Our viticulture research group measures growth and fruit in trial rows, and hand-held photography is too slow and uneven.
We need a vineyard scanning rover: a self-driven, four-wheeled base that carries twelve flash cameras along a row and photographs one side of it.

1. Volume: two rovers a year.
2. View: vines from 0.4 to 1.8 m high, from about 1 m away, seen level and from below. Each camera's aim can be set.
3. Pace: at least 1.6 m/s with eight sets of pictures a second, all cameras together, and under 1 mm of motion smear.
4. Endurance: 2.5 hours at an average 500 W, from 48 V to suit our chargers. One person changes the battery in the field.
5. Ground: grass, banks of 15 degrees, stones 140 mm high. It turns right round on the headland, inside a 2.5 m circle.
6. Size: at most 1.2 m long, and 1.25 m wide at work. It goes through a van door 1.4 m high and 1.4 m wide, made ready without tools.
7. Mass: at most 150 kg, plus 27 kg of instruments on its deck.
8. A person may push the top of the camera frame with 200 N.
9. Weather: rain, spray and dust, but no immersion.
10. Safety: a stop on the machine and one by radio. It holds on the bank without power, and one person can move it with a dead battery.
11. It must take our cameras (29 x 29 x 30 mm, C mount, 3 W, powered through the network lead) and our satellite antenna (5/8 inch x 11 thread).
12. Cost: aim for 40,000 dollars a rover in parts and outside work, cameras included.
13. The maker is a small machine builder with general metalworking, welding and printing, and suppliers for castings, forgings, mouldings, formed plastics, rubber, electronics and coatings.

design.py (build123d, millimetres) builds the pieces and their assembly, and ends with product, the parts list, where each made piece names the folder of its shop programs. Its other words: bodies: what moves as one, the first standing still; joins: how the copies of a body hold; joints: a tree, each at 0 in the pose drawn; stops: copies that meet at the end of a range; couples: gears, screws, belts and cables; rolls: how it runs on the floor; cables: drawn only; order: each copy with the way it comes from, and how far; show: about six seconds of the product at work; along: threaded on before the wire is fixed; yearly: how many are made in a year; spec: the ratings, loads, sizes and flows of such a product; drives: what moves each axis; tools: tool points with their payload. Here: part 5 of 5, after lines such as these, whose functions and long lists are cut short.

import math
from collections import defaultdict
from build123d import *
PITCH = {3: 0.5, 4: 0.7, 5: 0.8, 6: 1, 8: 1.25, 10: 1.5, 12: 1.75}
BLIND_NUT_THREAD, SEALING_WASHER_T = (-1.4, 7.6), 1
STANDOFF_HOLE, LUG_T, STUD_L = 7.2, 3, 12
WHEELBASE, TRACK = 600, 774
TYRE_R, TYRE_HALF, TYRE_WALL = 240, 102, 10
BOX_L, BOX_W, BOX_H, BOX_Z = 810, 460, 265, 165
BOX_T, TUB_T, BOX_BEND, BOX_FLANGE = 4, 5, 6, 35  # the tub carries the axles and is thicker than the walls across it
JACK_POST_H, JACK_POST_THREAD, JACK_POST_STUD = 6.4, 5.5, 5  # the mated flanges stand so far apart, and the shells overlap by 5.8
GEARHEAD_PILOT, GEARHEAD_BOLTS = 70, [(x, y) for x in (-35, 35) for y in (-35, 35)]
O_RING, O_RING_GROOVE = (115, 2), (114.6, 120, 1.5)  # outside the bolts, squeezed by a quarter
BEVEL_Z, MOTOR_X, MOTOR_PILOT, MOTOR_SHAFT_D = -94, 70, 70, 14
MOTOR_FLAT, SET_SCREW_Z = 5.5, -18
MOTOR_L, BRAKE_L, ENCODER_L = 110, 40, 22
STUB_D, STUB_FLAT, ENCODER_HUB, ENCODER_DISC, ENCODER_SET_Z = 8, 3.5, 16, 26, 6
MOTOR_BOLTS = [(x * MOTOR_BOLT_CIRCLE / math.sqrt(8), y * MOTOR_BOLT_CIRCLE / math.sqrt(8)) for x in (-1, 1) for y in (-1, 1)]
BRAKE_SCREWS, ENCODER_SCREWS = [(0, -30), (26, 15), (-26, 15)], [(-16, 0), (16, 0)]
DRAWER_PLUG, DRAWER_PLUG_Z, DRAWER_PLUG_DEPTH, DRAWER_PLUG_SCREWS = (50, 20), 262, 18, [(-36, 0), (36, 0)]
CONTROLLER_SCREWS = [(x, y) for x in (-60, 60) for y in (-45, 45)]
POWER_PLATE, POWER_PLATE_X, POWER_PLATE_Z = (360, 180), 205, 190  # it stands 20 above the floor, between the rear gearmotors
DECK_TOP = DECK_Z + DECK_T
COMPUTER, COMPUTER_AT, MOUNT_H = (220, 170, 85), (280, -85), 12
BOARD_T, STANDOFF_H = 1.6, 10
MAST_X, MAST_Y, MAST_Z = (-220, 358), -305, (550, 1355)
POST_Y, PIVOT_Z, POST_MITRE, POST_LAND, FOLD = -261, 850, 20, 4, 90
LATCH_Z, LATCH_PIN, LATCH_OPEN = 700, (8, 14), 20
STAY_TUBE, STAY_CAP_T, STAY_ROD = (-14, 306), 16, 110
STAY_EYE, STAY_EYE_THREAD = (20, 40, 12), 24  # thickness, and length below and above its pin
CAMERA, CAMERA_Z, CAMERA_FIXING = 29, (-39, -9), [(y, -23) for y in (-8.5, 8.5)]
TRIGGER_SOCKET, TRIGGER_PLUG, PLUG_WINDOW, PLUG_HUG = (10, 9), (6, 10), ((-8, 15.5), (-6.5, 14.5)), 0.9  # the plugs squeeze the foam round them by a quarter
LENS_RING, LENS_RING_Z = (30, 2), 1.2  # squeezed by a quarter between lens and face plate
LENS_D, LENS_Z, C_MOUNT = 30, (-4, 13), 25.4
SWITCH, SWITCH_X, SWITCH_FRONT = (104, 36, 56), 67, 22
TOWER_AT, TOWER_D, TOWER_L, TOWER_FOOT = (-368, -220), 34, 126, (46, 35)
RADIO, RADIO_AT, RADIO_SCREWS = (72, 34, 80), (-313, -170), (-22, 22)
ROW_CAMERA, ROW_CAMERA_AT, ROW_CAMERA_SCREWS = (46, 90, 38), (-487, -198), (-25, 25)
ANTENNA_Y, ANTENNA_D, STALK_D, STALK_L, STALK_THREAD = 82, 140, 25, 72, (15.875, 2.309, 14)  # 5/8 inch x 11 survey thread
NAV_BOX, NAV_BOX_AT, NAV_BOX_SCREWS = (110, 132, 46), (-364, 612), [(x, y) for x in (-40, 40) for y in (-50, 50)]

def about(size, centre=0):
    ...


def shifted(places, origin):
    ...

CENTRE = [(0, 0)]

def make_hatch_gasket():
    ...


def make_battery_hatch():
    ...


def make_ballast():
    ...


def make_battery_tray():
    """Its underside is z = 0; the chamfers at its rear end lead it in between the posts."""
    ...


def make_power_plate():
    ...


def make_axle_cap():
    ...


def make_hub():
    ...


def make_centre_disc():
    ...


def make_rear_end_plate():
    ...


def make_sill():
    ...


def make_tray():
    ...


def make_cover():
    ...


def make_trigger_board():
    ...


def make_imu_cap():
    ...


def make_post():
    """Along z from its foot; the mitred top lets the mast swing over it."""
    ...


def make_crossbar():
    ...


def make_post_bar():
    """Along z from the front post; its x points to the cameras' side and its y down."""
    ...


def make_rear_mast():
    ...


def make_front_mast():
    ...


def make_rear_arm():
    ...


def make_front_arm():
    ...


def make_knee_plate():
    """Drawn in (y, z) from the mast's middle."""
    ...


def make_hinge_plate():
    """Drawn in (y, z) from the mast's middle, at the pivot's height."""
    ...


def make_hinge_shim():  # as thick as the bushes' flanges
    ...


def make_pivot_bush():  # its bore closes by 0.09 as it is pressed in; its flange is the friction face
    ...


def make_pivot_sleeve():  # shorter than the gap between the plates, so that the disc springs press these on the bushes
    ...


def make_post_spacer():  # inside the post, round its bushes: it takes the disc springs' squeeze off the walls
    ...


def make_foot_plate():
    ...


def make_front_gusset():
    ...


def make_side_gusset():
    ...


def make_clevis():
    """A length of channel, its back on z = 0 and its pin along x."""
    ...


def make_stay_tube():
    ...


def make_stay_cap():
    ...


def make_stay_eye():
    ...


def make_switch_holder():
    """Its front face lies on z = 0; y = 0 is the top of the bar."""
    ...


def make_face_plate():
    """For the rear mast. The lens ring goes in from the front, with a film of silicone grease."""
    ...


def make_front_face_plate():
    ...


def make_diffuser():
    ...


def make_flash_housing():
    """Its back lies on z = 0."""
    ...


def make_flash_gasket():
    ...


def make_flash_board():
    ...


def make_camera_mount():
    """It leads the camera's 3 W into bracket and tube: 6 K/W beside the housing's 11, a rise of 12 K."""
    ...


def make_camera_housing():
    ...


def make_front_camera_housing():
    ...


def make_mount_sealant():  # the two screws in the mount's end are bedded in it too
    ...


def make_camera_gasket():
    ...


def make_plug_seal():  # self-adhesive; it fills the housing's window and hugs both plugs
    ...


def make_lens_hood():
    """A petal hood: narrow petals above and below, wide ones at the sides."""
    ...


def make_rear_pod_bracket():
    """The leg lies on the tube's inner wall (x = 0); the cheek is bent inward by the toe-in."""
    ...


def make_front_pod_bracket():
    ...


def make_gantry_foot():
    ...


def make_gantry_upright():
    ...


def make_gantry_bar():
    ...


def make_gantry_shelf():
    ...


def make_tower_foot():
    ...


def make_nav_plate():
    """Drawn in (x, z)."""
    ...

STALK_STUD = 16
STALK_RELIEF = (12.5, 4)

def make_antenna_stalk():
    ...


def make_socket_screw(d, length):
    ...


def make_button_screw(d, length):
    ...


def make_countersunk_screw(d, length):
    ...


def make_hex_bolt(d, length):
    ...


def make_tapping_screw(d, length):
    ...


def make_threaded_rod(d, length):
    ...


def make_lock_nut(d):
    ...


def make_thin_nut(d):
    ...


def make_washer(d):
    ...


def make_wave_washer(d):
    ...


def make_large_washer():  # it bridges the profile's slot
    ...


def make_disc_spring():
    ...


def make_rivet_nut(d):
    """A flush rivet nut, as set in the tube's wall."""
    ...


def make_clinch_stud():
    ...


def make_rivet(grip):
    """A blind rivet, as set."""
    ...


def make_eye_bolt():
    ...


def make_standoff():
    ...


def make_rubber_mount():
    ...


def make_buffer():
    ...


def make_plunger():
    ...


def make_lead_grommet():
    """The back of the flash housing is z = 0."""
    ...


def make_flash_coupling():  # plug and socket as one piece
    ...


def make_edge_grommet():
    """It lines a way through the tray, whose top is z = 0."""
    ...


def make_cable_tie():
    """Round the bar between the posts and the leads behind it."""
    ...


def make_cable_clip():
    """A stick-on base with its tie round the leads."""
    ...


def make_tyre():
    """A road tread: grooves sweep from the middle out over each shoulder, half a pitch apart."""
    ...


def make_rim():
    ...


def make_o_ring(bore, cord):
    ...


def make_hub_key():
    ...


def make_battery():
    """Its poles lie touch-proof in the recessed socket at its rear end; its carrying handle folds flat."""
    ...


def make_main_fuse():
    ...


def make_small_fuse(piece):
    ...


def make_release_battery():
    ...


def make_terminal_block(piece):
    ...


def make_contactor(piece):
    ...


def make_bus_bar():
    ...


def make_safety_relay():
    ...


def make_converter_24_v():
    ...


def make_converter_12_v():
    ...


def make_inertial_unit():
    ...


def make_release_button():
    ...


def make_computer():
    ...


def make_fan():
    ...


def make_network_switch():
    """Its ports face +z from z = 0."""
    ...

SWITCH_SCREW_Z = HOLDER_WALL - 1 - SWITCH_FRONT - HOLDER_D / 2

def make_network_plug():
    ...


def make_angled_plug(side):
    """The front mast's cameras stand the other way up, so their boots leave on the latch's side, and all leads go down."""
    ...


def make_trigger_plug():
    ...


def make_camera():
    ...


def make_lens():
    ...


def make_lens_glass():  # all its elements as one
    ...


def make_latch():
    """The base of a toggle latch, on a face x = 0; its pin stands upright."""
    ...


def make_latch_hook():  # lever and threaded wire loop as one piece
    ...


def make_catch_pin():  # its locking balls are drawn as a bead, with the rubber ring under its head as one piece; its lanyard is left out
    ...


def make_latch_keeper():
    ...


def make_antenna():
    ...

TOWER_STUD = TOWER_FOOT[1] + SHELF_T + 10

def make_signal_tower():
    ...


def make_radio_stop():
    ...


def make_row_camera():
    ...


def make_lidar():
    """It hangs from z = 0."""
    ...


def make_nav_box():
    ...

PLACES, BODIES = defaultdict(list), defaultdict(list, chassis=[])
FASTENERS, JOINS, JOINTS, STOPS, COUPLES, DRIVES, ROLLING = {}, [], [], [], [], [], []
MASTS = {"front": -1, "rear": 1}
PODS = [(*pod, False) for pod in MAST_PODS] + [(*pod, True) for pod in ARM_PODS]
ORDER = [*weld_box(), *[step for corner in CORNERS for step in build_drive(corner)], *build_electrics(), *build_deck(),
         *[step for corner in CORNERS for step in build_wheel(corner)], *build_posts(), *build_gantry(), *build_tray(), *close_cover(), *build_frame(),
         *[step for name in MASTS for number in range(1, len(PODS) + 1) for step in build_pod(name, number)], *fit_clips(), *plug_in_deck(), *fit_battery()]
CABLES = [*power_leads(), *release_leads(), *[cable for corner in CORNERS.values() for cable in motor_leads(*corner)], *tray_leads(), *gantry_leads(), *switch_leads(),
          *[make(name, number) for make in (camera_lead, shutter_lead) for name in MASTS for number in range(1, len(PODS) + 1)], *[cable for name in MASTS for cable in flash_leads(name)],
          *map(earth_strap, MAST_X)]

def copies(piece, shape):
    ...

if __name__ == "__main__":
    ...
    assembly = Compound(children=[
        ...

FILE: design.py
        *copies("Rear end plate", make_rear_end_plate()),  # Rear end plate
        *copies("Button screw M6x10", make_button_screw(6, 10)),  # Button screw M6x10
        *copies("Clevis", make_clevis()),  # Clevis
        *copies("Button screw M8x20", make_button_screw(8, 20)),  # Button screw M8x20
        *copies("Lock nut M8", make_lock_nut(8)),  # Lock nut M8
        *copies("Hub key", make_hub_key()),  # Hub key
        *copies("Hub", make_hub()),  # Hub
        *copies("Axle cap", make_axle_cap()),  # Axle cap
        *copies("Countersunk screw M10x25", make_countersunk_screw(10, 25)),  # Countersunk screw M10x25
        *copies("Rim", make_rim()),  # Rim
        *copies("Tyre", make_tyre()),  # Tyre
        *copies("Hex bolt M10x16", make_hex_bolt(10, 16)),  # Hex bolt M10x16
        *copies("Centre disc", make_centre_disc()),  # Centre disc
        *copies("Countersunk screw M6x16", make_countersunk_screw(6, 16)),  # Countersunk screw M6x16
        *copies("Foot plate", make_foot_plate()),  # Foot plate
        *copies("Button screw M6x20", make_button_screw(6, 20)),  # Button screw M6x20
        *copies("Button screw M6x18", make_button_screw(6, 18)),  # Button screw M6x18
        *copies("Post bar", make_post_bar()),  # Post bar
        *copies("Post", make_post()),  # Post
        *copies("Post spacer", make_post_spacer()),  # Post spacer
        *copies("Pivot bush", make_pivot_bush()),  # Pivot bush
        *copies("Rivet nut M6", make_rivet_nut(6)),  # Rivet nut M6
        *copies("Front gusset", make_front_gusset()),  # Front gusset
        *copies("Socket screw M6x16", make_socket_screw(6, 16)),  # Socket screw M6x16
        *copies("Socket screw M6x12", make_socket_screw(6, 12)),  # Socket screw M6x12
        *copies("Side gusset", make_side_gusset()),  # Side gusset
        *copies("Rivet nut M5", make_rivet_nut(5)),  # Rivet nut M5
        *copies("Button screw M5x12", make_button_screw(5, 12)),  # Button screw M5x12
        *copies("Eye bolt", make_eye_bolt()),  # Eye bolt
        *copies("Stay tube", make_stay_tube()),  # Stay tube
        *copies("Stay cap", make_stay_cap()),  # Stay cap
        *copies("Threaded rod M12x110", make_threaded_rod(12, 110)),  # Threaded rod M12x110
        *copies("Thin nut M12", make_thin_nut(12)),  # Thin nut M12
        *copies("Stay eye", make_stay_eye()),  # Stay eye
        *copies("Rivet nut M8", make_rivet_nut(8)),  # Rivet nut M8
        *copies("Socket screw M8x60", make_socket_screw(8, 60)),  # Socket screw M8x60
        *copies("Switch holder", make_switch_holder()),  # Switch holder
        *copies("Network switch", make_network_switch()),  # Network switch
        *copies("Button screw M3x10", make_button_screw(3, 10)),  # Button screw M3x10
        *copies("Button screw M5x16", make_button_screw(5, 16)),  # Button screw M5x16
        *copies("Network plug", make_network_plug()),  # Network plug
        *copies("Gantry bar", make_gantry_bar()),  # Gantry bar
        *copies("Lidar", make_lidar()),  # Lidar
        *copies("Threaded rod M6x20", make_threaded_rod(6, 20)),  # Threaded rod M6x20
        *copies("Antenna stalk", make_antenna_stalk()),  # Antenna stalk
        *copies("Antenna", make_antenna()),  # Antenna
        *copies("Gantry shelf", make_gantry_shelf()),  # Gantry shelf
        *copies("Tower foot", make_tower_foot()),  # Tower foot
        *copies("Signal tower", make_signal_tower()),  # Signal tower
        *copies("Radio stop", make_radio_stop()),  # Radio stop
        *copies("Row camera", make_row_camera()),  # Row camera
        *copies("Nav plate", make_nav_plate()),  # Nav plate
        *copies("Nav box", make_nav_box()),  # Nav box
        *copies("Release button", make_release_button()),  # Release button
        *copies("Gantry foot", make_gantry_foot()),  # Gantry foot
        *copies("Gantry upright", make_gantry_upright()),  # Gantry upright
        *copies("Countersunk screw M8x25", make_countersunk_screw(8, 25)),  # Countersunk screw M8x25
        *copies("Button screw M8x60", make_button_screw(8, 60)),  # Button screw M8x60
        *copies("Large washer", make_large_washer()),  # Large washer
        *copies("Inertial unit", make_inertial_unit()),  # Inertial unit
        *copies("Button screw M4x8", make_button_screw(4, 8)),  # Button screw M4x8
        *copies("IMU cap", make_imu_cap()),  # IMU cap
        *copies("Sill", make_sill()),  # Sill
        *copies("Tray", make_tray()),  # Tray
        *copies("Socket screw M5x30", make_socket_screw(5, 30)),  # Socket screw M5x30
        *copies("Edge grommet", make_edge_grommet()),  # Edge grommet
        *copies("Converter 24 V", make_converter_24_v()),  # Converter 24 V
        *copies("Converter 12 V", make_converter_12_v()),  # Converter 12 V
        *copies("Terminal block", make_terminal_block("Terminal block")),  # Terminal block
        *copies("Fan", make_fan()),  # Fan
        *copies("Socket screw M4x30", make_socket_screw(4, 30)),  # Socket screw M4x30
        *copies("Standoff", make_standoff()),  # Standoff
        *copies("Trigger board", make_trigger_board()),  # Trigger board
        *copies("Button screw M3x6", make_button_screw(3, 6)),  # Button screw M3x6
        *copies("Rubber mount", make_rubber_mount()),  # Rubber mount
        *copies("Computer", make_computer()),  # Computer
        *copies("Washer M4", make_washer(4)),  # Washer M4
        *copies("Cover", make_cover()),  # Cover
        *copies("Crossbar", make_crossbar()),  # Crossbar
        *copies("Front mast", make_front_mast()),  # Front mast
        *copies("Front arm", make_front_arm()),  # Front arm
        *copies("Rear mast", make_rear_mast()),  # Rear mast
        *copies("Rear arm", make_rear_arm()),  # Rear arm
        *copies("Knee plate", make_knee_plate()),  # Knee plate
        *copies("Rivet grip 6", make_rivet(6)),  # Rivet grip 6
        *copies("Hinge shim", make_hinge_shim()),  # Hinge shim
        *copies("Hinge plate", make_hinge_plate()),  # Hinge plate
        *copies("Rivet grip 7", make_rivet(7)),  # Rivet grip 7
        *copies("Pivot sleeve", make_pivot_sleeve()),  # Pivot sleeve
        *copies("Buffer", make_buffer()),  # Buffer
        *copies("Disc spring", make_disc_spring()),  # Disc spring
        *copies("Socket screw M10x70", make_socket_screw(10, 70)),  # Socket screw M10x70
        *copies("Lock nut M10", make_lock_nut(10)),  # Lock nut M10
        *copies("Latch keeper", make_latch_keeper()),  # Latch keeper
        *copies("Rivet grip 4.5", make_rivet(4.5)),  # Rivet grip 4.5
        *copies("Latch", make_latch()),  # Latch
        *copies("Latch hook", make_latch_hook()),  # Latch hook
        *copies("Catch pin", make_catch_pin()),  # Catch pin
        *copies("Camera housing", make_camera_housing()),  # Camera housing
        *copies("Front camera housing", make_front_camera_housing()),  # Front camera housing
        *copies("Camera gasket", make_camera_gasket()),  # Camera gasket
        *copies("Mount sealant", make_mount_sealant()),  # Mount sealant
        *copies("Camera mount", make_camera_mount()),  # Camera mount
        *copies("Button screw M3x8", make_button_screw(3, 8)),  # Button screw M3x8
        *copies("Flash housing", make_flash_housing()),  # Flash housing
        *copies("Lead grommet", make_lead_grommet()),  # Lead grommet
        *copies("Flash gasket", make_flash_gasket()),  # Flash gasket
        *copies("Flash board", make_flash_board()),  # Flash board
        *copies("Tapping screw 2.9x9.5", make_tapping_screw(2.9, 9.5)),  # Tapping screw 2.9x9.5
        *copies("Diffuser", make_diffuser()),  # Diffuser
        *copies("Face plate", make_face_plate()),  # Face plate
        *copies("Front face plate", make_front_face_plate()),  # Front face plate
        *copies("Tapping screw 2.9x13", make_tapping_screw(2.9, 13)),  # Tapping screw 2.9x13
        *copies("Camera", make_camera()),  # Camera
        *copies("Countersunk screw M3x12", make_countersunk_screw(3, 12)),  # Countersunk screw M3x12
        *copies("Plug seal", make_plug_seal()),  # Plug seal
        *copies("Trigger plug", make_trigger_plug()),  # Trigger plug
        *copies("Lens", make_lens()),  # Lens
        *copies("Lens glass", make_lens_glass()),  # Lens glass
        *copies("Lens hood", make_lens_hood()),  # Lens hood
        *copies("Lens ring", make_o_ring(*LENS_RING)),  # Lens ring
        *copies("Angled plug", make_angled_plug(1)),  # Angled plug
        *copies("Front angled plug", make_angled_plug(-1)),  # Front angled plug
        *copies("Front pod bracket", make_front_pod_bracket()),  # Front pod bracket
        *copies("Wave washer M4", make_wave_washer(4)),  # Wave washer M4
        *copies("Socket screw M4x10", make_socket_screw(4, 10)),  # Socket screw M4x10
        *copies("Purple flash housing", make_flash_housing()),  # Purple flash housing
        *copies("Rear pod bracket", make_rear_pod_bracket()),  # Rear pod bracket
        *copies("Cable clip", make_cable_clip()),  # Cable clip
        *copies("Flash coupling", make_flash_coupling()),  # Flash coupling
        *copies("Cable tie", make_cable_tie()),  # Cable tie
        *copies("Power plate", make_power_plate()),  # Power plate
        *copies("Clinch stud", make_clinch_stud()),  # Clinch stud
        *copies("Main fuse", make_main_fuse()),  # Main fuse
        *copies("Charge fuse", make_small_fuse("Charge fuse")),  # Charge fuse
        *copies("Drive fuse", make_small_fuse("Drive fuse")),  # Drive fuse
        *copies("Release battery", make_release_battery()),  # Release battery
        *copies("Brake diodes", make_terminal_block("Brake diodes")),  # Brake diodes
        *copies("Contactor", make_contactor("Contactor")),  # Contactor
        *copies("Main contactor", make_contactor("Main contactor")),  # Main contactor
        *copies("Control fuse", make_small_fuse("Control fuse")),  # Control fuse
        *copies("Safety relay", make_safety_relay()),  # Safety relay
        *copies("Bus bar", make_bus_bar()),  # Bus bar
        *copies("Battery tray", make_battery_tray()),  # Battery tray
        *copies("Ballast", make_ballast()),  # Ballast
        *copies("Battery", make_battery()),  # Battery
        *copies("Socket screw M6x20", make_socket_screw(6, 20)),  # Socket screw M6x20
        *copies("Plunger", make_plunger()),  # Plunger
        *copies("Battery hatch", make_battery_hatch()),  # Battery hatch
        *copies("Hatch gasket", make_hatch_gasket()),  # Hatch gasket
    ])


def folder(piece):
    return piece.lower().replace(" ", "_")


def made(material, finish, *pieces):
    return {piece: {"folder": folder(piece), "material": material, "finish": finish} for piece in pieces}


def bought(name, finish, grams, material="aluminium 6061-T6", threads=(), **more):
    return {"bought": name, "finish": finish, "material": material, "grams": grams, **({"threads": list(threads)} if threads else {}), **more}


def thread(d, start, end, male=False, pitch=None):
    return {"male": male, "d": d, "pitch": pitch or PITCH[d], "from": list(start), "to": list(end)}


def tapped(d, places, z):
    return [thread(d, (x, y, z[0]), (x, y, z[1])) for x, y in places]


SHEET, EXTRUDED, MACHINED, STEEL = "aluminium 5052-H32", "aluminium 6063-T6", "aluminium 6061-T6", "steel C45"
YELLOW, BLACK, BRIGHT, PURPLE, BLACK_PLASTIC = "#f0c010 paint", "#16181b paint", "aluminium", "#8a55c4 plastic", "#1c1e22 plastic"
WHEEL = "quad bike wheel, tubeless 19 x 8-8 road tyre on an 8 inch steel rim, 4 x 110, mounting face 25 mm inward of the middle"
GEARHEAD = "right-angle planetary gearbox, 80 frame, 40:1, 110 N m peak"
MOTOR = "brushless motor 48 V 600 W 3000 rpm, 1.91 N m, with Hall sensors and a keyed rear shaft"
BRAKE, ENCODER = "spring-applied brake 24 V 11 W, 2 N m, with keyed hub", "incremental encoder 5 V, 1024 lines, 8 mm bore"
LATCH = "adjustable stainless toggle latch, 100 mm, 900 N"
LENS = "wide-angle lens 4 mm, C mount, locked focus"

PIECES = {
    **made(SHEET, YELLOW, "Tub", "Front wall", "Rear wall", "Lid ledge", "Bulkhead", "Battery hatch", "Power plate", "Switch plate"),
    **made(EXTRUDED, YELLOW, "Battery runner", "Battery post"),
    **made(SHEET, "#8b98a0 paint", "Rear panel"),
    **made(SHEET, BLACK, "Lid", "Deck plate", "Deck end plate", "Rear end plate", "Tray", "Gantry shelf", "Nav plate"),
    **made(SHEET, BRIGHT, "Battery tray", "Deck shim", "Knee plate", "Hinge plate", "Hinge shim", "Face plate", "Front face plate", "Rear pod bracket", "Front pod bracket"),
    **made(MACHINED, BRIGHT, "Bearing housing", "Post spacer", "Foot plate", "Front gusset", "Side gusset", "Stay cap", "Camera mount"),
    **made(MACHINED, "#d8d6c0 paint", "Centre disc"),
    **made(MACHINED, BLACK, "Gantry foot"),
    **made(MACHINED, "#16181b anodised", "Stay eye", "Antenna stalk"),
    **made(EXTRUDED, BRIGHT, "Deck bracket", "Post", "Post bar", "Crossbar", "Front mast", "Rear mast", "Front arm", "Rear arm", "Stay tube"),
    **made(EXTRUDED, "#16181b anodised", "Deck rail", "Cross rail", "Rear cross rail", "Gantry upright", "Gantry bar", "Clevis"),
    **made(STEEL, "zinc steel", "Axle", "Axle cap", "Hub"),
    **made("mild steel S235", "zinc steel", "Ballast"),
    **made("stainless steel 304", "stainless steel", "Seal sleeve", "Pivot sleeve"),
    **made("acetal (POM)", BLACK_PLASTIC, "Pivot bush"),
    **made("foam", "black foam", "Lid gasket", "Hatch gasket", "Panel gasket", "Window gasket", "Hood gasket", "Meter seal", "Main switch seal", "Plug seal"),
    **made("rubber EPDM", "black rubber", "Flash gasket", "Camera gasket", "Socket seal", "Louvre gasket"),
    **made("ASA", PURPLE, "Cover", "Switch holder", "Tower foot", "IMU cap", "Plug hood"),
    **made("ASA", "#5b3a9e plastic", "Sill"),
    **made("ASA", BLACK_PLASTIC, "Flash housing", "Camera housing", "Front camera housing", "Lens hood", "Lead guide"),
    "Purple flash housing": {"folder": "flash_housing", "material": "ASA", "finish": PURPLE},
    **made("acrylic", "#e6ebf2 plastic", "Diffuser"),
    **made("FR4", "green", "Flash board", "Trigger board"),
    **FASTENERS,
    "Lens ring": {"bought": f"ORING {LENS_RING[0]}x{LENS_RING[1]}"},
    "Buffer": {"bought": "FOOT 20x4"},
    "O-ring": {"bought": f"ORING {O_RING[0]}x{O_RING[1]}"},
    "Outer bearing inner ring": {"bought": "BEARING 6205"},
    "Outer bearing outer ring": {"bought": "BEARING 6205"},
    "Inner bearing inner ring": bought("sealed ball bearing 6007-2RS, 35 x 62 x 14", "steel", 55, "bearing steel 100Cr6"),
    "Inner bearing outer ring": bought("sealed ball bearing 6007-2RS, 35 x 62 x 14", "steel", 100, "bearing steel 100Cr6"),
    "Circlip": bought("circlip DIN 472, 62 x 2", "blackened steel", 11, "spring steel", flexible=True),
    "Axle circlip": bought("circlip DIN 471, 35 x 1.5", "blackened steel", 4, "spring steel", flexible=True),
    "Shaft seal": bought("shaft seal DIN 3760, 32 x 47 x 7", "black rubber", 11, "rubber NBR"),
    "Hub key": bought("parallel key DIN 6885 A, 8 x 7 x 22", "steel", 9, STEEL),
    "Gearhead key": bought("parallel key DIN 6885 A, 6 x 6 x 28", "steel", 8, STEEL),
    "Brake key": bought("parallel key DIN 6885 A, 5 x 5 x 16", "steel", 3, STEEL),
    "Clinch nut": {"bought": "CLINCH M6"},
    "Clinch stud": {"bought": f"STUD M4x{STUD_L}"},
    "Blind nut": bought("closed-end self-clinching nut M5", "stainless steel", 3.5, "stainless steel 304", tapped(5, CENTRE, BLIND_NUT_THREAD)),
    "Spacer": bought("spacer 5.3 x 10 x 2", "stainless steel", 0.9, "stainless steel 304"),
    "Large washer": bought("large washer ISO 7093, 8.4 x 24 x 2", "stainless steel", 6, "stainless steel 304"),
    "Guide washer": bought("wide washer 6.4 x 25 x 1.5", "stainless steel", 5, "stainless steel 304"),
    "Blind standoff": bought("blind self-clinching standoff M5 x 25", "stainless steel", 6, "stainless steel 304", tapped(5, CENTRE, (POWER_PLATE_Z - BOX_Z, POWER_PLATE_Z - BOX_Z - 10))),
    "Plunger": bought("indexing plunger M6, 4 mm pin", "stainless steel", 14, "stainless steel 303", [thread(6, (0, 0, 0), (0, 0, -5), True)]),
    "Sealing washer M8": bought("bonded sealing washer 8.7 x 14 x 1", "stainless steel", 0.6, "stainless steel 316"),
    "Panel seal": bought("flat seal ring 22 x 28 x 1", "black rubber", 0.3, "rubber EPDM"),
    "Mount sealant": bought("polyurethane sealant", BLACK_PLASTIC, 0.3, "resin"),
    "Disc spring": bought("disc spring DIN 2093 A, 20 x 10.2 x 1.1", "stainless steel", 2, "stainless spring steel 301"),
    "Tyre": bought(WHEEL, "black rubber", 4000, "rubber NR"),
    "Rim": bought(WHEEL, BLACK, 1900, "steel DC01"),
    "Gearhead": bought(GEARHEAD, "#2b2d30 paint", 2700, threads=tapped(8, GEARHEAD_BOLTS, (-TUB_T, -TUB_T - 12))
                       + [thread(5, (MOTOR_X, y, z), (MOTOR_X - 14, y, z)) for y, z in shifted(MOTOR_BOLTS, (0, BEVEL_Z))]),
    "Gearhead output": bought(GEARHEAD, "steel", 480, STEEL),
    "Gearhead input": bought(GEARHEAD, "steel", 180, STEEL, [thread(5, (0, 13, SET_SCREW_Z), (0, MOTOR_SHAFT_D / 2, SET_SCREW_Z))]),
    "Motor": bought(MOTOR, BLACK, 1600, threads=tapped(4, BRAKE_SCREWS, (MOTOR_L, MOTOR_L - 8))),
    "Motor rotor": bought(MOTOR, "steel", 700, STEEL),
    "Brake": bought(BRAKE, "zinc steel", 520, "mild steel S235", tapped(3, ENCODER_SCREWS, (BRAKE_L, BRAKE_L - 6))),
    "Brake disc": bought(BRAKE, "steel", 80, STEEL),
    "Encoder": bought(ENCODER, BLACK_PLASTIC, 45, "PA6-GF30"),
    "Encoder disc": bought(ENCODER, "aluminium", 5, threads=[thread(3, (0, -ENCODER_HUB / 2, ENCODER_SET_Z), (0, -STUB_D / 2, ENCODER_SET_Z))]),
    "Battery": bought("LiFePO4 battery pack 48 V 30 Ah, 100 A for 30 s, with protection board, thermistor, touch-proof drawer socket and handle", BLACK_PLASTIC, 13000, "ABS V0"),
    "Drawer plug": bought("floating two-pole drawer connector 125 A, keyed", BLACK_PLASTIC, 80, "PBT-GF30 V0", tapped(4, DRAWER_PLUG_SCREWS, (0, 8))),
    "Release battery": bought("buffer battery module 24 V 1.2 Ah with charger, fuse, protection board and thermistor", BLACK_PLASTIC, 380, "ABS V0"),
    "Release switch": bought("key switch 22 mm IP67, 24 V 6 A, one normally open and two normally closed contacts", BLACK_PLASTIC, 50, "PA6",
                             [thread(22, (0, 0, 0), (0, 0, -14), True, 1)]),
    "Release button": bought("hold-to-run push button in a sealed case IP67, spring return, 24 V DC 4 A, normally open", BLACK_PLASTIC, 90, "PA6"),
    "Brake diodes": bought("diode terminal block 24 V, 8 x 3 A", "#8d949c plastic", 50, "PA6-GF30 V0"),
    "Terminal block": bought("terminal block, 16 ways, 6 A", "#8d949c plastic", 40, "PA6-GF30 V0"),
    "Deck socket": bought("sealed combination D-sub socket 17W2, 2 x 20 A and 15 x 5 A", "zinc steel", 20, "PBT-GF30 V0"),
    "Deck plug": bought("sealed combination D-sub plug 17W2, 2 x 20 A and 15 x 5 A", "zinc steel", 16, "PBT-GF30 V0"),
    "Motor controller": bought("dual-channel brushless motor controller 60 V, 2 x 30 A, CAN, with brake outputs", BLACK, 450,
                               threads=tapped(4, CONTROLLER_SCREWS, (0, 8))),
    "Main fuse": bought("fuse holder with 100 A 58 V fuse", BLACK_PLASTIC, 90, "PA6-GF30 V0"),
    "Drive fuse": bought("fuse holder with 50 A 58 V fuse", BLACK_PLASTIC, 35, "PA6-GF30 V0"),
    "Charge fuse": bought("fuse holder with 15 A 58 V fuse", BLACK_PLASTIC, 30, "PA6-GF30 V0"),
    "Control fuse": bought("fuse holder with 2 A 58 V fuse", BLACK_PLASTIC, 30, "PA6-GF30 V0"),
    "Main contactor": bought("sealed contactor 100 A, 48 V 5 W coil with suppressor", BLACK_PLASTIC, 300, "PA6-GF30 V0"),
    "Contactor": bought("sealed contactor 100 A, 24 V coil, with precharge resistor", BLACK_PLASTIC, 300, "PA6-GF30 V0"),
    "Bus bar": bought("two-pole distribution block 100 A with 10 A branch fuses", BLACK_PLASTIC, 120, "PA6-GF30 V0"),
    "Safety relay": bought("two-channel safety relay 24 V with 100 ms watchdog input", "yellow plastic", 200, "PA6-GF30 V0"),
    "Converter 24 V": bought("sealed DC converter 48 V to 24 V, 240 W", "aluminium", 380),
    "Converter 12 V": bought("sealed DC converter 48 V to 12 V, 120 W", "aluminium", 340),
    "Battery meter": bought("sealed snap-in battery meter 48 V, front IP65", BLACK_PLASTIC, 30, "ABS"),
    "Main switch": bought("sealed snap-in rocker switch 60 V DC 2 A, front IP67", BLACK_PLASTIC, 25, "PA6"),
    "Charging socket": bought("flanged charging socket 58 V 10 A, IP67 with its cap", BLACK_PLASTIC, 35, "PA6"),
    "Stop button": bought("emergency stop button 22 mm IP67, latching, three normally closed contacts, 24 V DC 3 A", "red plastic", 50, "PA6",
                          [thread(22, (0, 0, 0), (0, 0, -14), True, 1)]),
    "Panel nut": bought("panel nut M22 x 1", BLACK_PLASTIC, 2, "PA6", [thread(22, (0, 0, 0), (0, 0, 6), pitch=1)]),
    "Drain valve": bought("rubber duckbill drain grommet, 12 mm hole", "black rubber", 1, "rubber EPDM"),
    "Lead grommet": bought("split rubber grommet, 34 x 10 slot, three bores that stay shut until they are pierced", "black rubber", 2, "rubber EPDM"),
    "Flash coupling": bought("sealed in-line plug and socket, 3 poles, 3 A, keyed", "#d9b32a plastic", 5, "PA6"),
    "Bulkhead grommet": bought("rubber grommet, 32 mm hole, 25 mm bore", "black rubber", 4, "rubber EPDM"),
    "Edge grommet": bought("rubber edge grommet for 4 mm sheet", "black rubber", 6, "rubber EPDM"),
    "Slot nut": bought("T-slot nut M6 with spring ball, slot 8", "zinc steel", 8, "mild steel S235", tapped(6, CENTRE, (-0.6, -7))),
    "Eye bolt": bought("eye bolt M6", "stainless steel", 22, "stainless steel 316", [thread(6, (0, 0, 0), (0, 0, -11), True)]),
    "Standoff": bought("hexagon standoff M3 x 10, male and female", "brass", 2, "brass C360",
                       [thread(3, (0, 0, 0), (0, 0, -5), True), *tapped(3, CENTRE, (STANDOFF_H, STANDOFF_H - 7))]),
    "Jack post": bought("D-sub jack post M3, hexagon 5 x 6.4", "stainless steel", 1, "stainless steel 303",
                        [thread(3, (0, 0, 0), (0, 0, -JACK_POST_STUD), True), *tapped(3, CENTRE, (JACK_POST_H, JACK_POST_H - JACK_POST_THREAD))]),
    "Rubber mount": bought("rubber mount 15 x 12, M4 stud and M4 bush", "black rubber", 6, "rubber NR",
                           [thread(4, (0, 0, 0), (0, 0, -6), True), *tapped(4, CENTRE, (MOUNT_H, MOUNT_H - 5))]),
    "Computer": bought("fanless industrial computer 24 V 90 W, 10 Gb and PoE network, CAN, USB, 4 TB", "#3a3d42 paint", 3200),
    "Fan": bought("filtered fan 80 mm, 24 V 2 W", BLACK_PLASTIC, 90, "PBT-GF30"),
    "Louvre": bought("splash-proof vent louvre for an 80 mm fan", BLACK_PLASTIC, 35, "ABS V0"),
    "Network switch": bought("12-port PoE network switch 24 V 45 W with 10 Gb uplink", BLACK, 320,
                             threads=[thread(3, (x, 0, SWITCH_SCREW_Z), (x - math.copysign(6, x), 0, SWITCH_SCREW_Z)) for x in about(SWITCH[0])]),
    "Network plug": bought("RJ45 plug with boot", "#1f6fc0 plastic", 4, "PVC"),
    "Angled plug": bought("RJ45 plug with boot angled away from the latch", "#1f6fc0 plastic", 5, "PVC"),
    "Front angled plug": bought("RJ45 plug with boot angled toward the latch", "#1f6fc0 plastic", 5, "PVC"),
    "Trigger plug": bought("round plug M5, 3 poles, keyed", BLACK_PLASTIC, 2, "PA6", [thread(5, (0, 0, 0), (0, 0, -3), True, 0.5)]),
    "Camera": bought("global-shutter colour camera, 5 MP, PoE 3 W, isolated 5 to 24 V trigger input, 29 x 29 x 30, C mount", "#2b2d30 paint", 40,
                     threads=[thread(C_MOUNT, (0, 0, LENS_Z[0]), (0, 0, CAMERA_Z[1]), pitch=0.794),
                              thread(5, (*TRIGGER_SOCKET, CAMERA_Z[0]), (*TRIGGER_SOCKET, CAMERA_Z[0] + 4), pitch=0.5),
                              *[thread(3, (-CAMERA / 2, y, z), (5 - CAMERA / 2, y, z)) for y, z in CAMERA_FIXING]]),
    "Lens glass": bought(LENS, "clear", 20, "glass"),
    "Lens": bought(LENS, "#0c0d10 paint", 25, threads=[thread(C_MOUNT, (0, 0, LENS_Z[0]), (0, 0, LENS_Z[0] - 4), True, 0.794)]),
    "Latch": bought(LATCH, "stainless steel", 15, "stainless steel 304"),
    "Latch hook": bought(LATCH, "stainless steel", 28, "stainless steel 304"),
    "Latch keeper": bought("keeper for toggle latch", "stainless steel", 8, "stainless steel 304"),
    "Catch pin": bought("ball lock pin 8 x 10 with lanyard, and a 2 mm rubber ring under its head", "stainless steel", 30, "stainless steel 303"),
    "Cable clip": bought("self-adhesive cable clip", BLACK_PLASTIC, 2, "PA6"),
    "Cable tie": bought("cable tie 4.8 x 200", BLACK_PLASTIC, 1, "PA6", flexible=True),
    "Antenna": bought("multi-band GNSS survey antenna, 5/8 inch x 11 socket", "white plastic", 350, "ASA",
                      [thread(STALK_THREAD[0], (0, 0, 0), (0, 0, STALK_THREAD[2] + 1), pitch=STALK_THREAD[1])]),
    "Signal tower": bought("signal tower 24 V 3 W, four LED tiers, M12 stud", "#e9ece6 plastic", 110, "PC",
                           [thread(12, (0, 0, -TOWER_FOOT[1]), (0, 0, -TOWER_STUD), True)]),
    "Radio stop": bought("radio stop and hand controller receiver 24 V, two stop contacts and CAN", BLACK_PLASTIC, 180, "ABS", tapped(4, [(x, 0) for x in RADIO_SCREWS], (0, 8))),
    "Row camera": bought("stereo depth camera, USB 5 V 3 W", BLACK, 160, threads=tapped(4, [(0, y) for y in ROW_CAMERA_SCREWS], (0, -8))),
    "Lidar": bought("dome lidar, PoE 7 W", "#2b2d30 paint", 265),
    "Nav box": bought("RTK satellite receiver 12 V 4 W in a sealed case", "#3f5256 paint", 480, threads=tapped(4, NAV_BOX_SCREWS, (0, 8))),
    "Inertial unit": bought("inertial measurement unit, USB 5 V", "orange paint", 35),
}
PIECES["Stay cap"]["threads"] = tapped(12, CENTRE, (0, STAY_CAP_T))
PIECES["Stay eye"]["threads"] = tapped(12, CENTRE, (-STAY_EYE[1], STAY_EYE_THREAD - STAY_EYE[1]))
PIECES["Antenna stalk"]["threads"] = [*tapped(6, CENTRE, (0, STALK_STUD)),
                                      thread(STALK_THREAD[0], (0, 0, STALK_L + STALK_THREAD[2]), (0, 0, STALK_L + STALK_RELIEF[1]), True, STALK_THREAD[1])]

product = {
    "name": "Vineyard scanning rover",
    "yearly": 2,
    "pieces": PIECES,
    "bodies": dict(BODIES),
    "joins": JOINS,
    "joints": JOINTS,
    "stops": STOPS,
    "couples": COUPLES,
    "drives": DRIVES,
    "rolls": {"along": [1, 0, 0], "wheels": ROLLING},  # it also turns, by running its two sides at different speeds

    "tools": [{"on": "Deck plate-1", "at": [0, 0, DECK_TOP], "payload_kg": 27}],
    # Rails. 48 V: the battery's drawer plug, 50 mm of lead to the 100 A main fuse, main contactor and bus bar (16 mm2); 93 A with all four motors at their peak.
    #   All of it stays on the power plate, and drawing the battery leaves it dead.
    #   48 V control: from the main fuse through the 2 A control fuse and the main switch to the main contactor's coil, 0.1 A.
    #   48 V charge: 10 A from the socket through the 15 A charge fuse, to between main fuse and main contactor.
    #   48 V drive: bus bar, contactor, and 44 A at the peak through a 50 A fuse to each of the two controllers (10 mm2).
    #   48 V deck: 6 A from a branch fuse through the deck plug (white lead) to the converters on the tray.
    #   24 V base: the converter in the box, 10 A, for safety relay, contactor coil, brakes, the release battery's charger and the fan in the hatch.
    #   24 V payload: the converter on the tray, 10 A, for computer (4 A), network switch (2 A), trigger board (1.5 A), radio and the fan in the tray.
    #   12 V: the second converter on the tray, 10 A, for the satellite receiver.
    # Each controller runs the two wheels of its side. A motor (14 A rated, 22 A peak) has one orange lead for phases and Hall lines,
    #   its encoder a grey one with 5 V to the encoder input, and its brake (0.5 A) a black one from the diodes.
    # The diodes feed the brakes from the controllers' brake outputs, or from the release battery, 1.9 A through three contacts in series (orange leads):
    #   the key in the front wall, the stop button's third contact, and the hold-to-run release button on the gantry. The key only arms the release and
    #   opens the stop loop. While the button is held, 125 N push the rover over grass, with the main battery flat or out; letting go, the stop button or a
    #   broken lead sets all four brakes, which hold 1,300 N at the tyres against 420 N on 20 degrees. The radio, dead with the main battery, is not in this path.
    # The blue lead of the deck plug takes CAN, stop loop, heartbeat, flash enable and the release button's pair to the terminal block on the tray;
    #   the meter hangs on the bus bar.
    # The radio has two leads: supply and stop contacts to the terminal block, and the hand controller's commands by CAN to the computer.
    # Stop loop: stop button, release key, radio stop and the heartbeat hold the safety relay, which drops the contactor, the controllers' enable and
    #   brake supply (grey leads) and the flash supply; the computer stays on. The trigger board sends a 24 V beat every 20 ms while the computer
    #   answers on its USB lead, and the relay drops after 100 ms without one.
    # The twelve cameras take power and data from the network switch (blue leads), whose uplink goes to the computer.
    # The trigger board feeds two chains of six flash boards (red leads), each through its own fuse and 12 ohms, and drives the signal tower.
    #   One 24 V pulse on the chains' third core fires every flash and, by the grey lead in each pod, opens every shutter within 20 us of it.
    #   Six pods load that core to 18.6 V, of which each camera's input gets 7.4 V.
    #   Each board draws 20 mA through a fuse of its own to charge two capacitors, which give the LEDs 6 A for 0.25 ms, ten times a second.
    # Lidar, row camera, inertial unit and receiver each have one lead to the computer; a coaxial lead joins antenna and receiver.
    # A lead is drawn as one strand with all its cores, and is fast only at its plugs, clips and ties
    "cables": CABLES,
    "order": ORDER,
    "show": [{"light": True, "seconds": 0.3}, {"move": {"roll": -900}, "seconds": 2, "steady": True},
             {"move": {f"{name} pod {number}": 25 for name in MASTS for number in range(1, len(PODS) + 1)}, "seconds": 0.7},
             {"move": {f"{name} pod {number}": 0 for name in MASTS for number in range(1, len(PODS) + 1)}, "seconds": 0.6},
             {"move": {f"{name} latch": LATCH_OPEN for name in MASTS}, "seconds": 0.4}, {"move": {"fold": FOLD}, "seconds": 1.3},
             {"move": {"fold": 0}, "seconds": 1.1}, {"move": {f"{name} latch": 0 for name in MASTS}, "seconds": 0.3}],
    "spec": {"grams": 126000,
             "size": [WHEELBASE + 2 * TYRE_R, None, None], "volts": 48, "watts": 500, "run_hours": 2.5,
             "loads": [{"on": "Rear mast-1", "newtons": 200, "way": [0, 1, 0], "at": [MAST_X[1], MAST_Y, MAST_Z[1]]}]},  # a hand's push
}
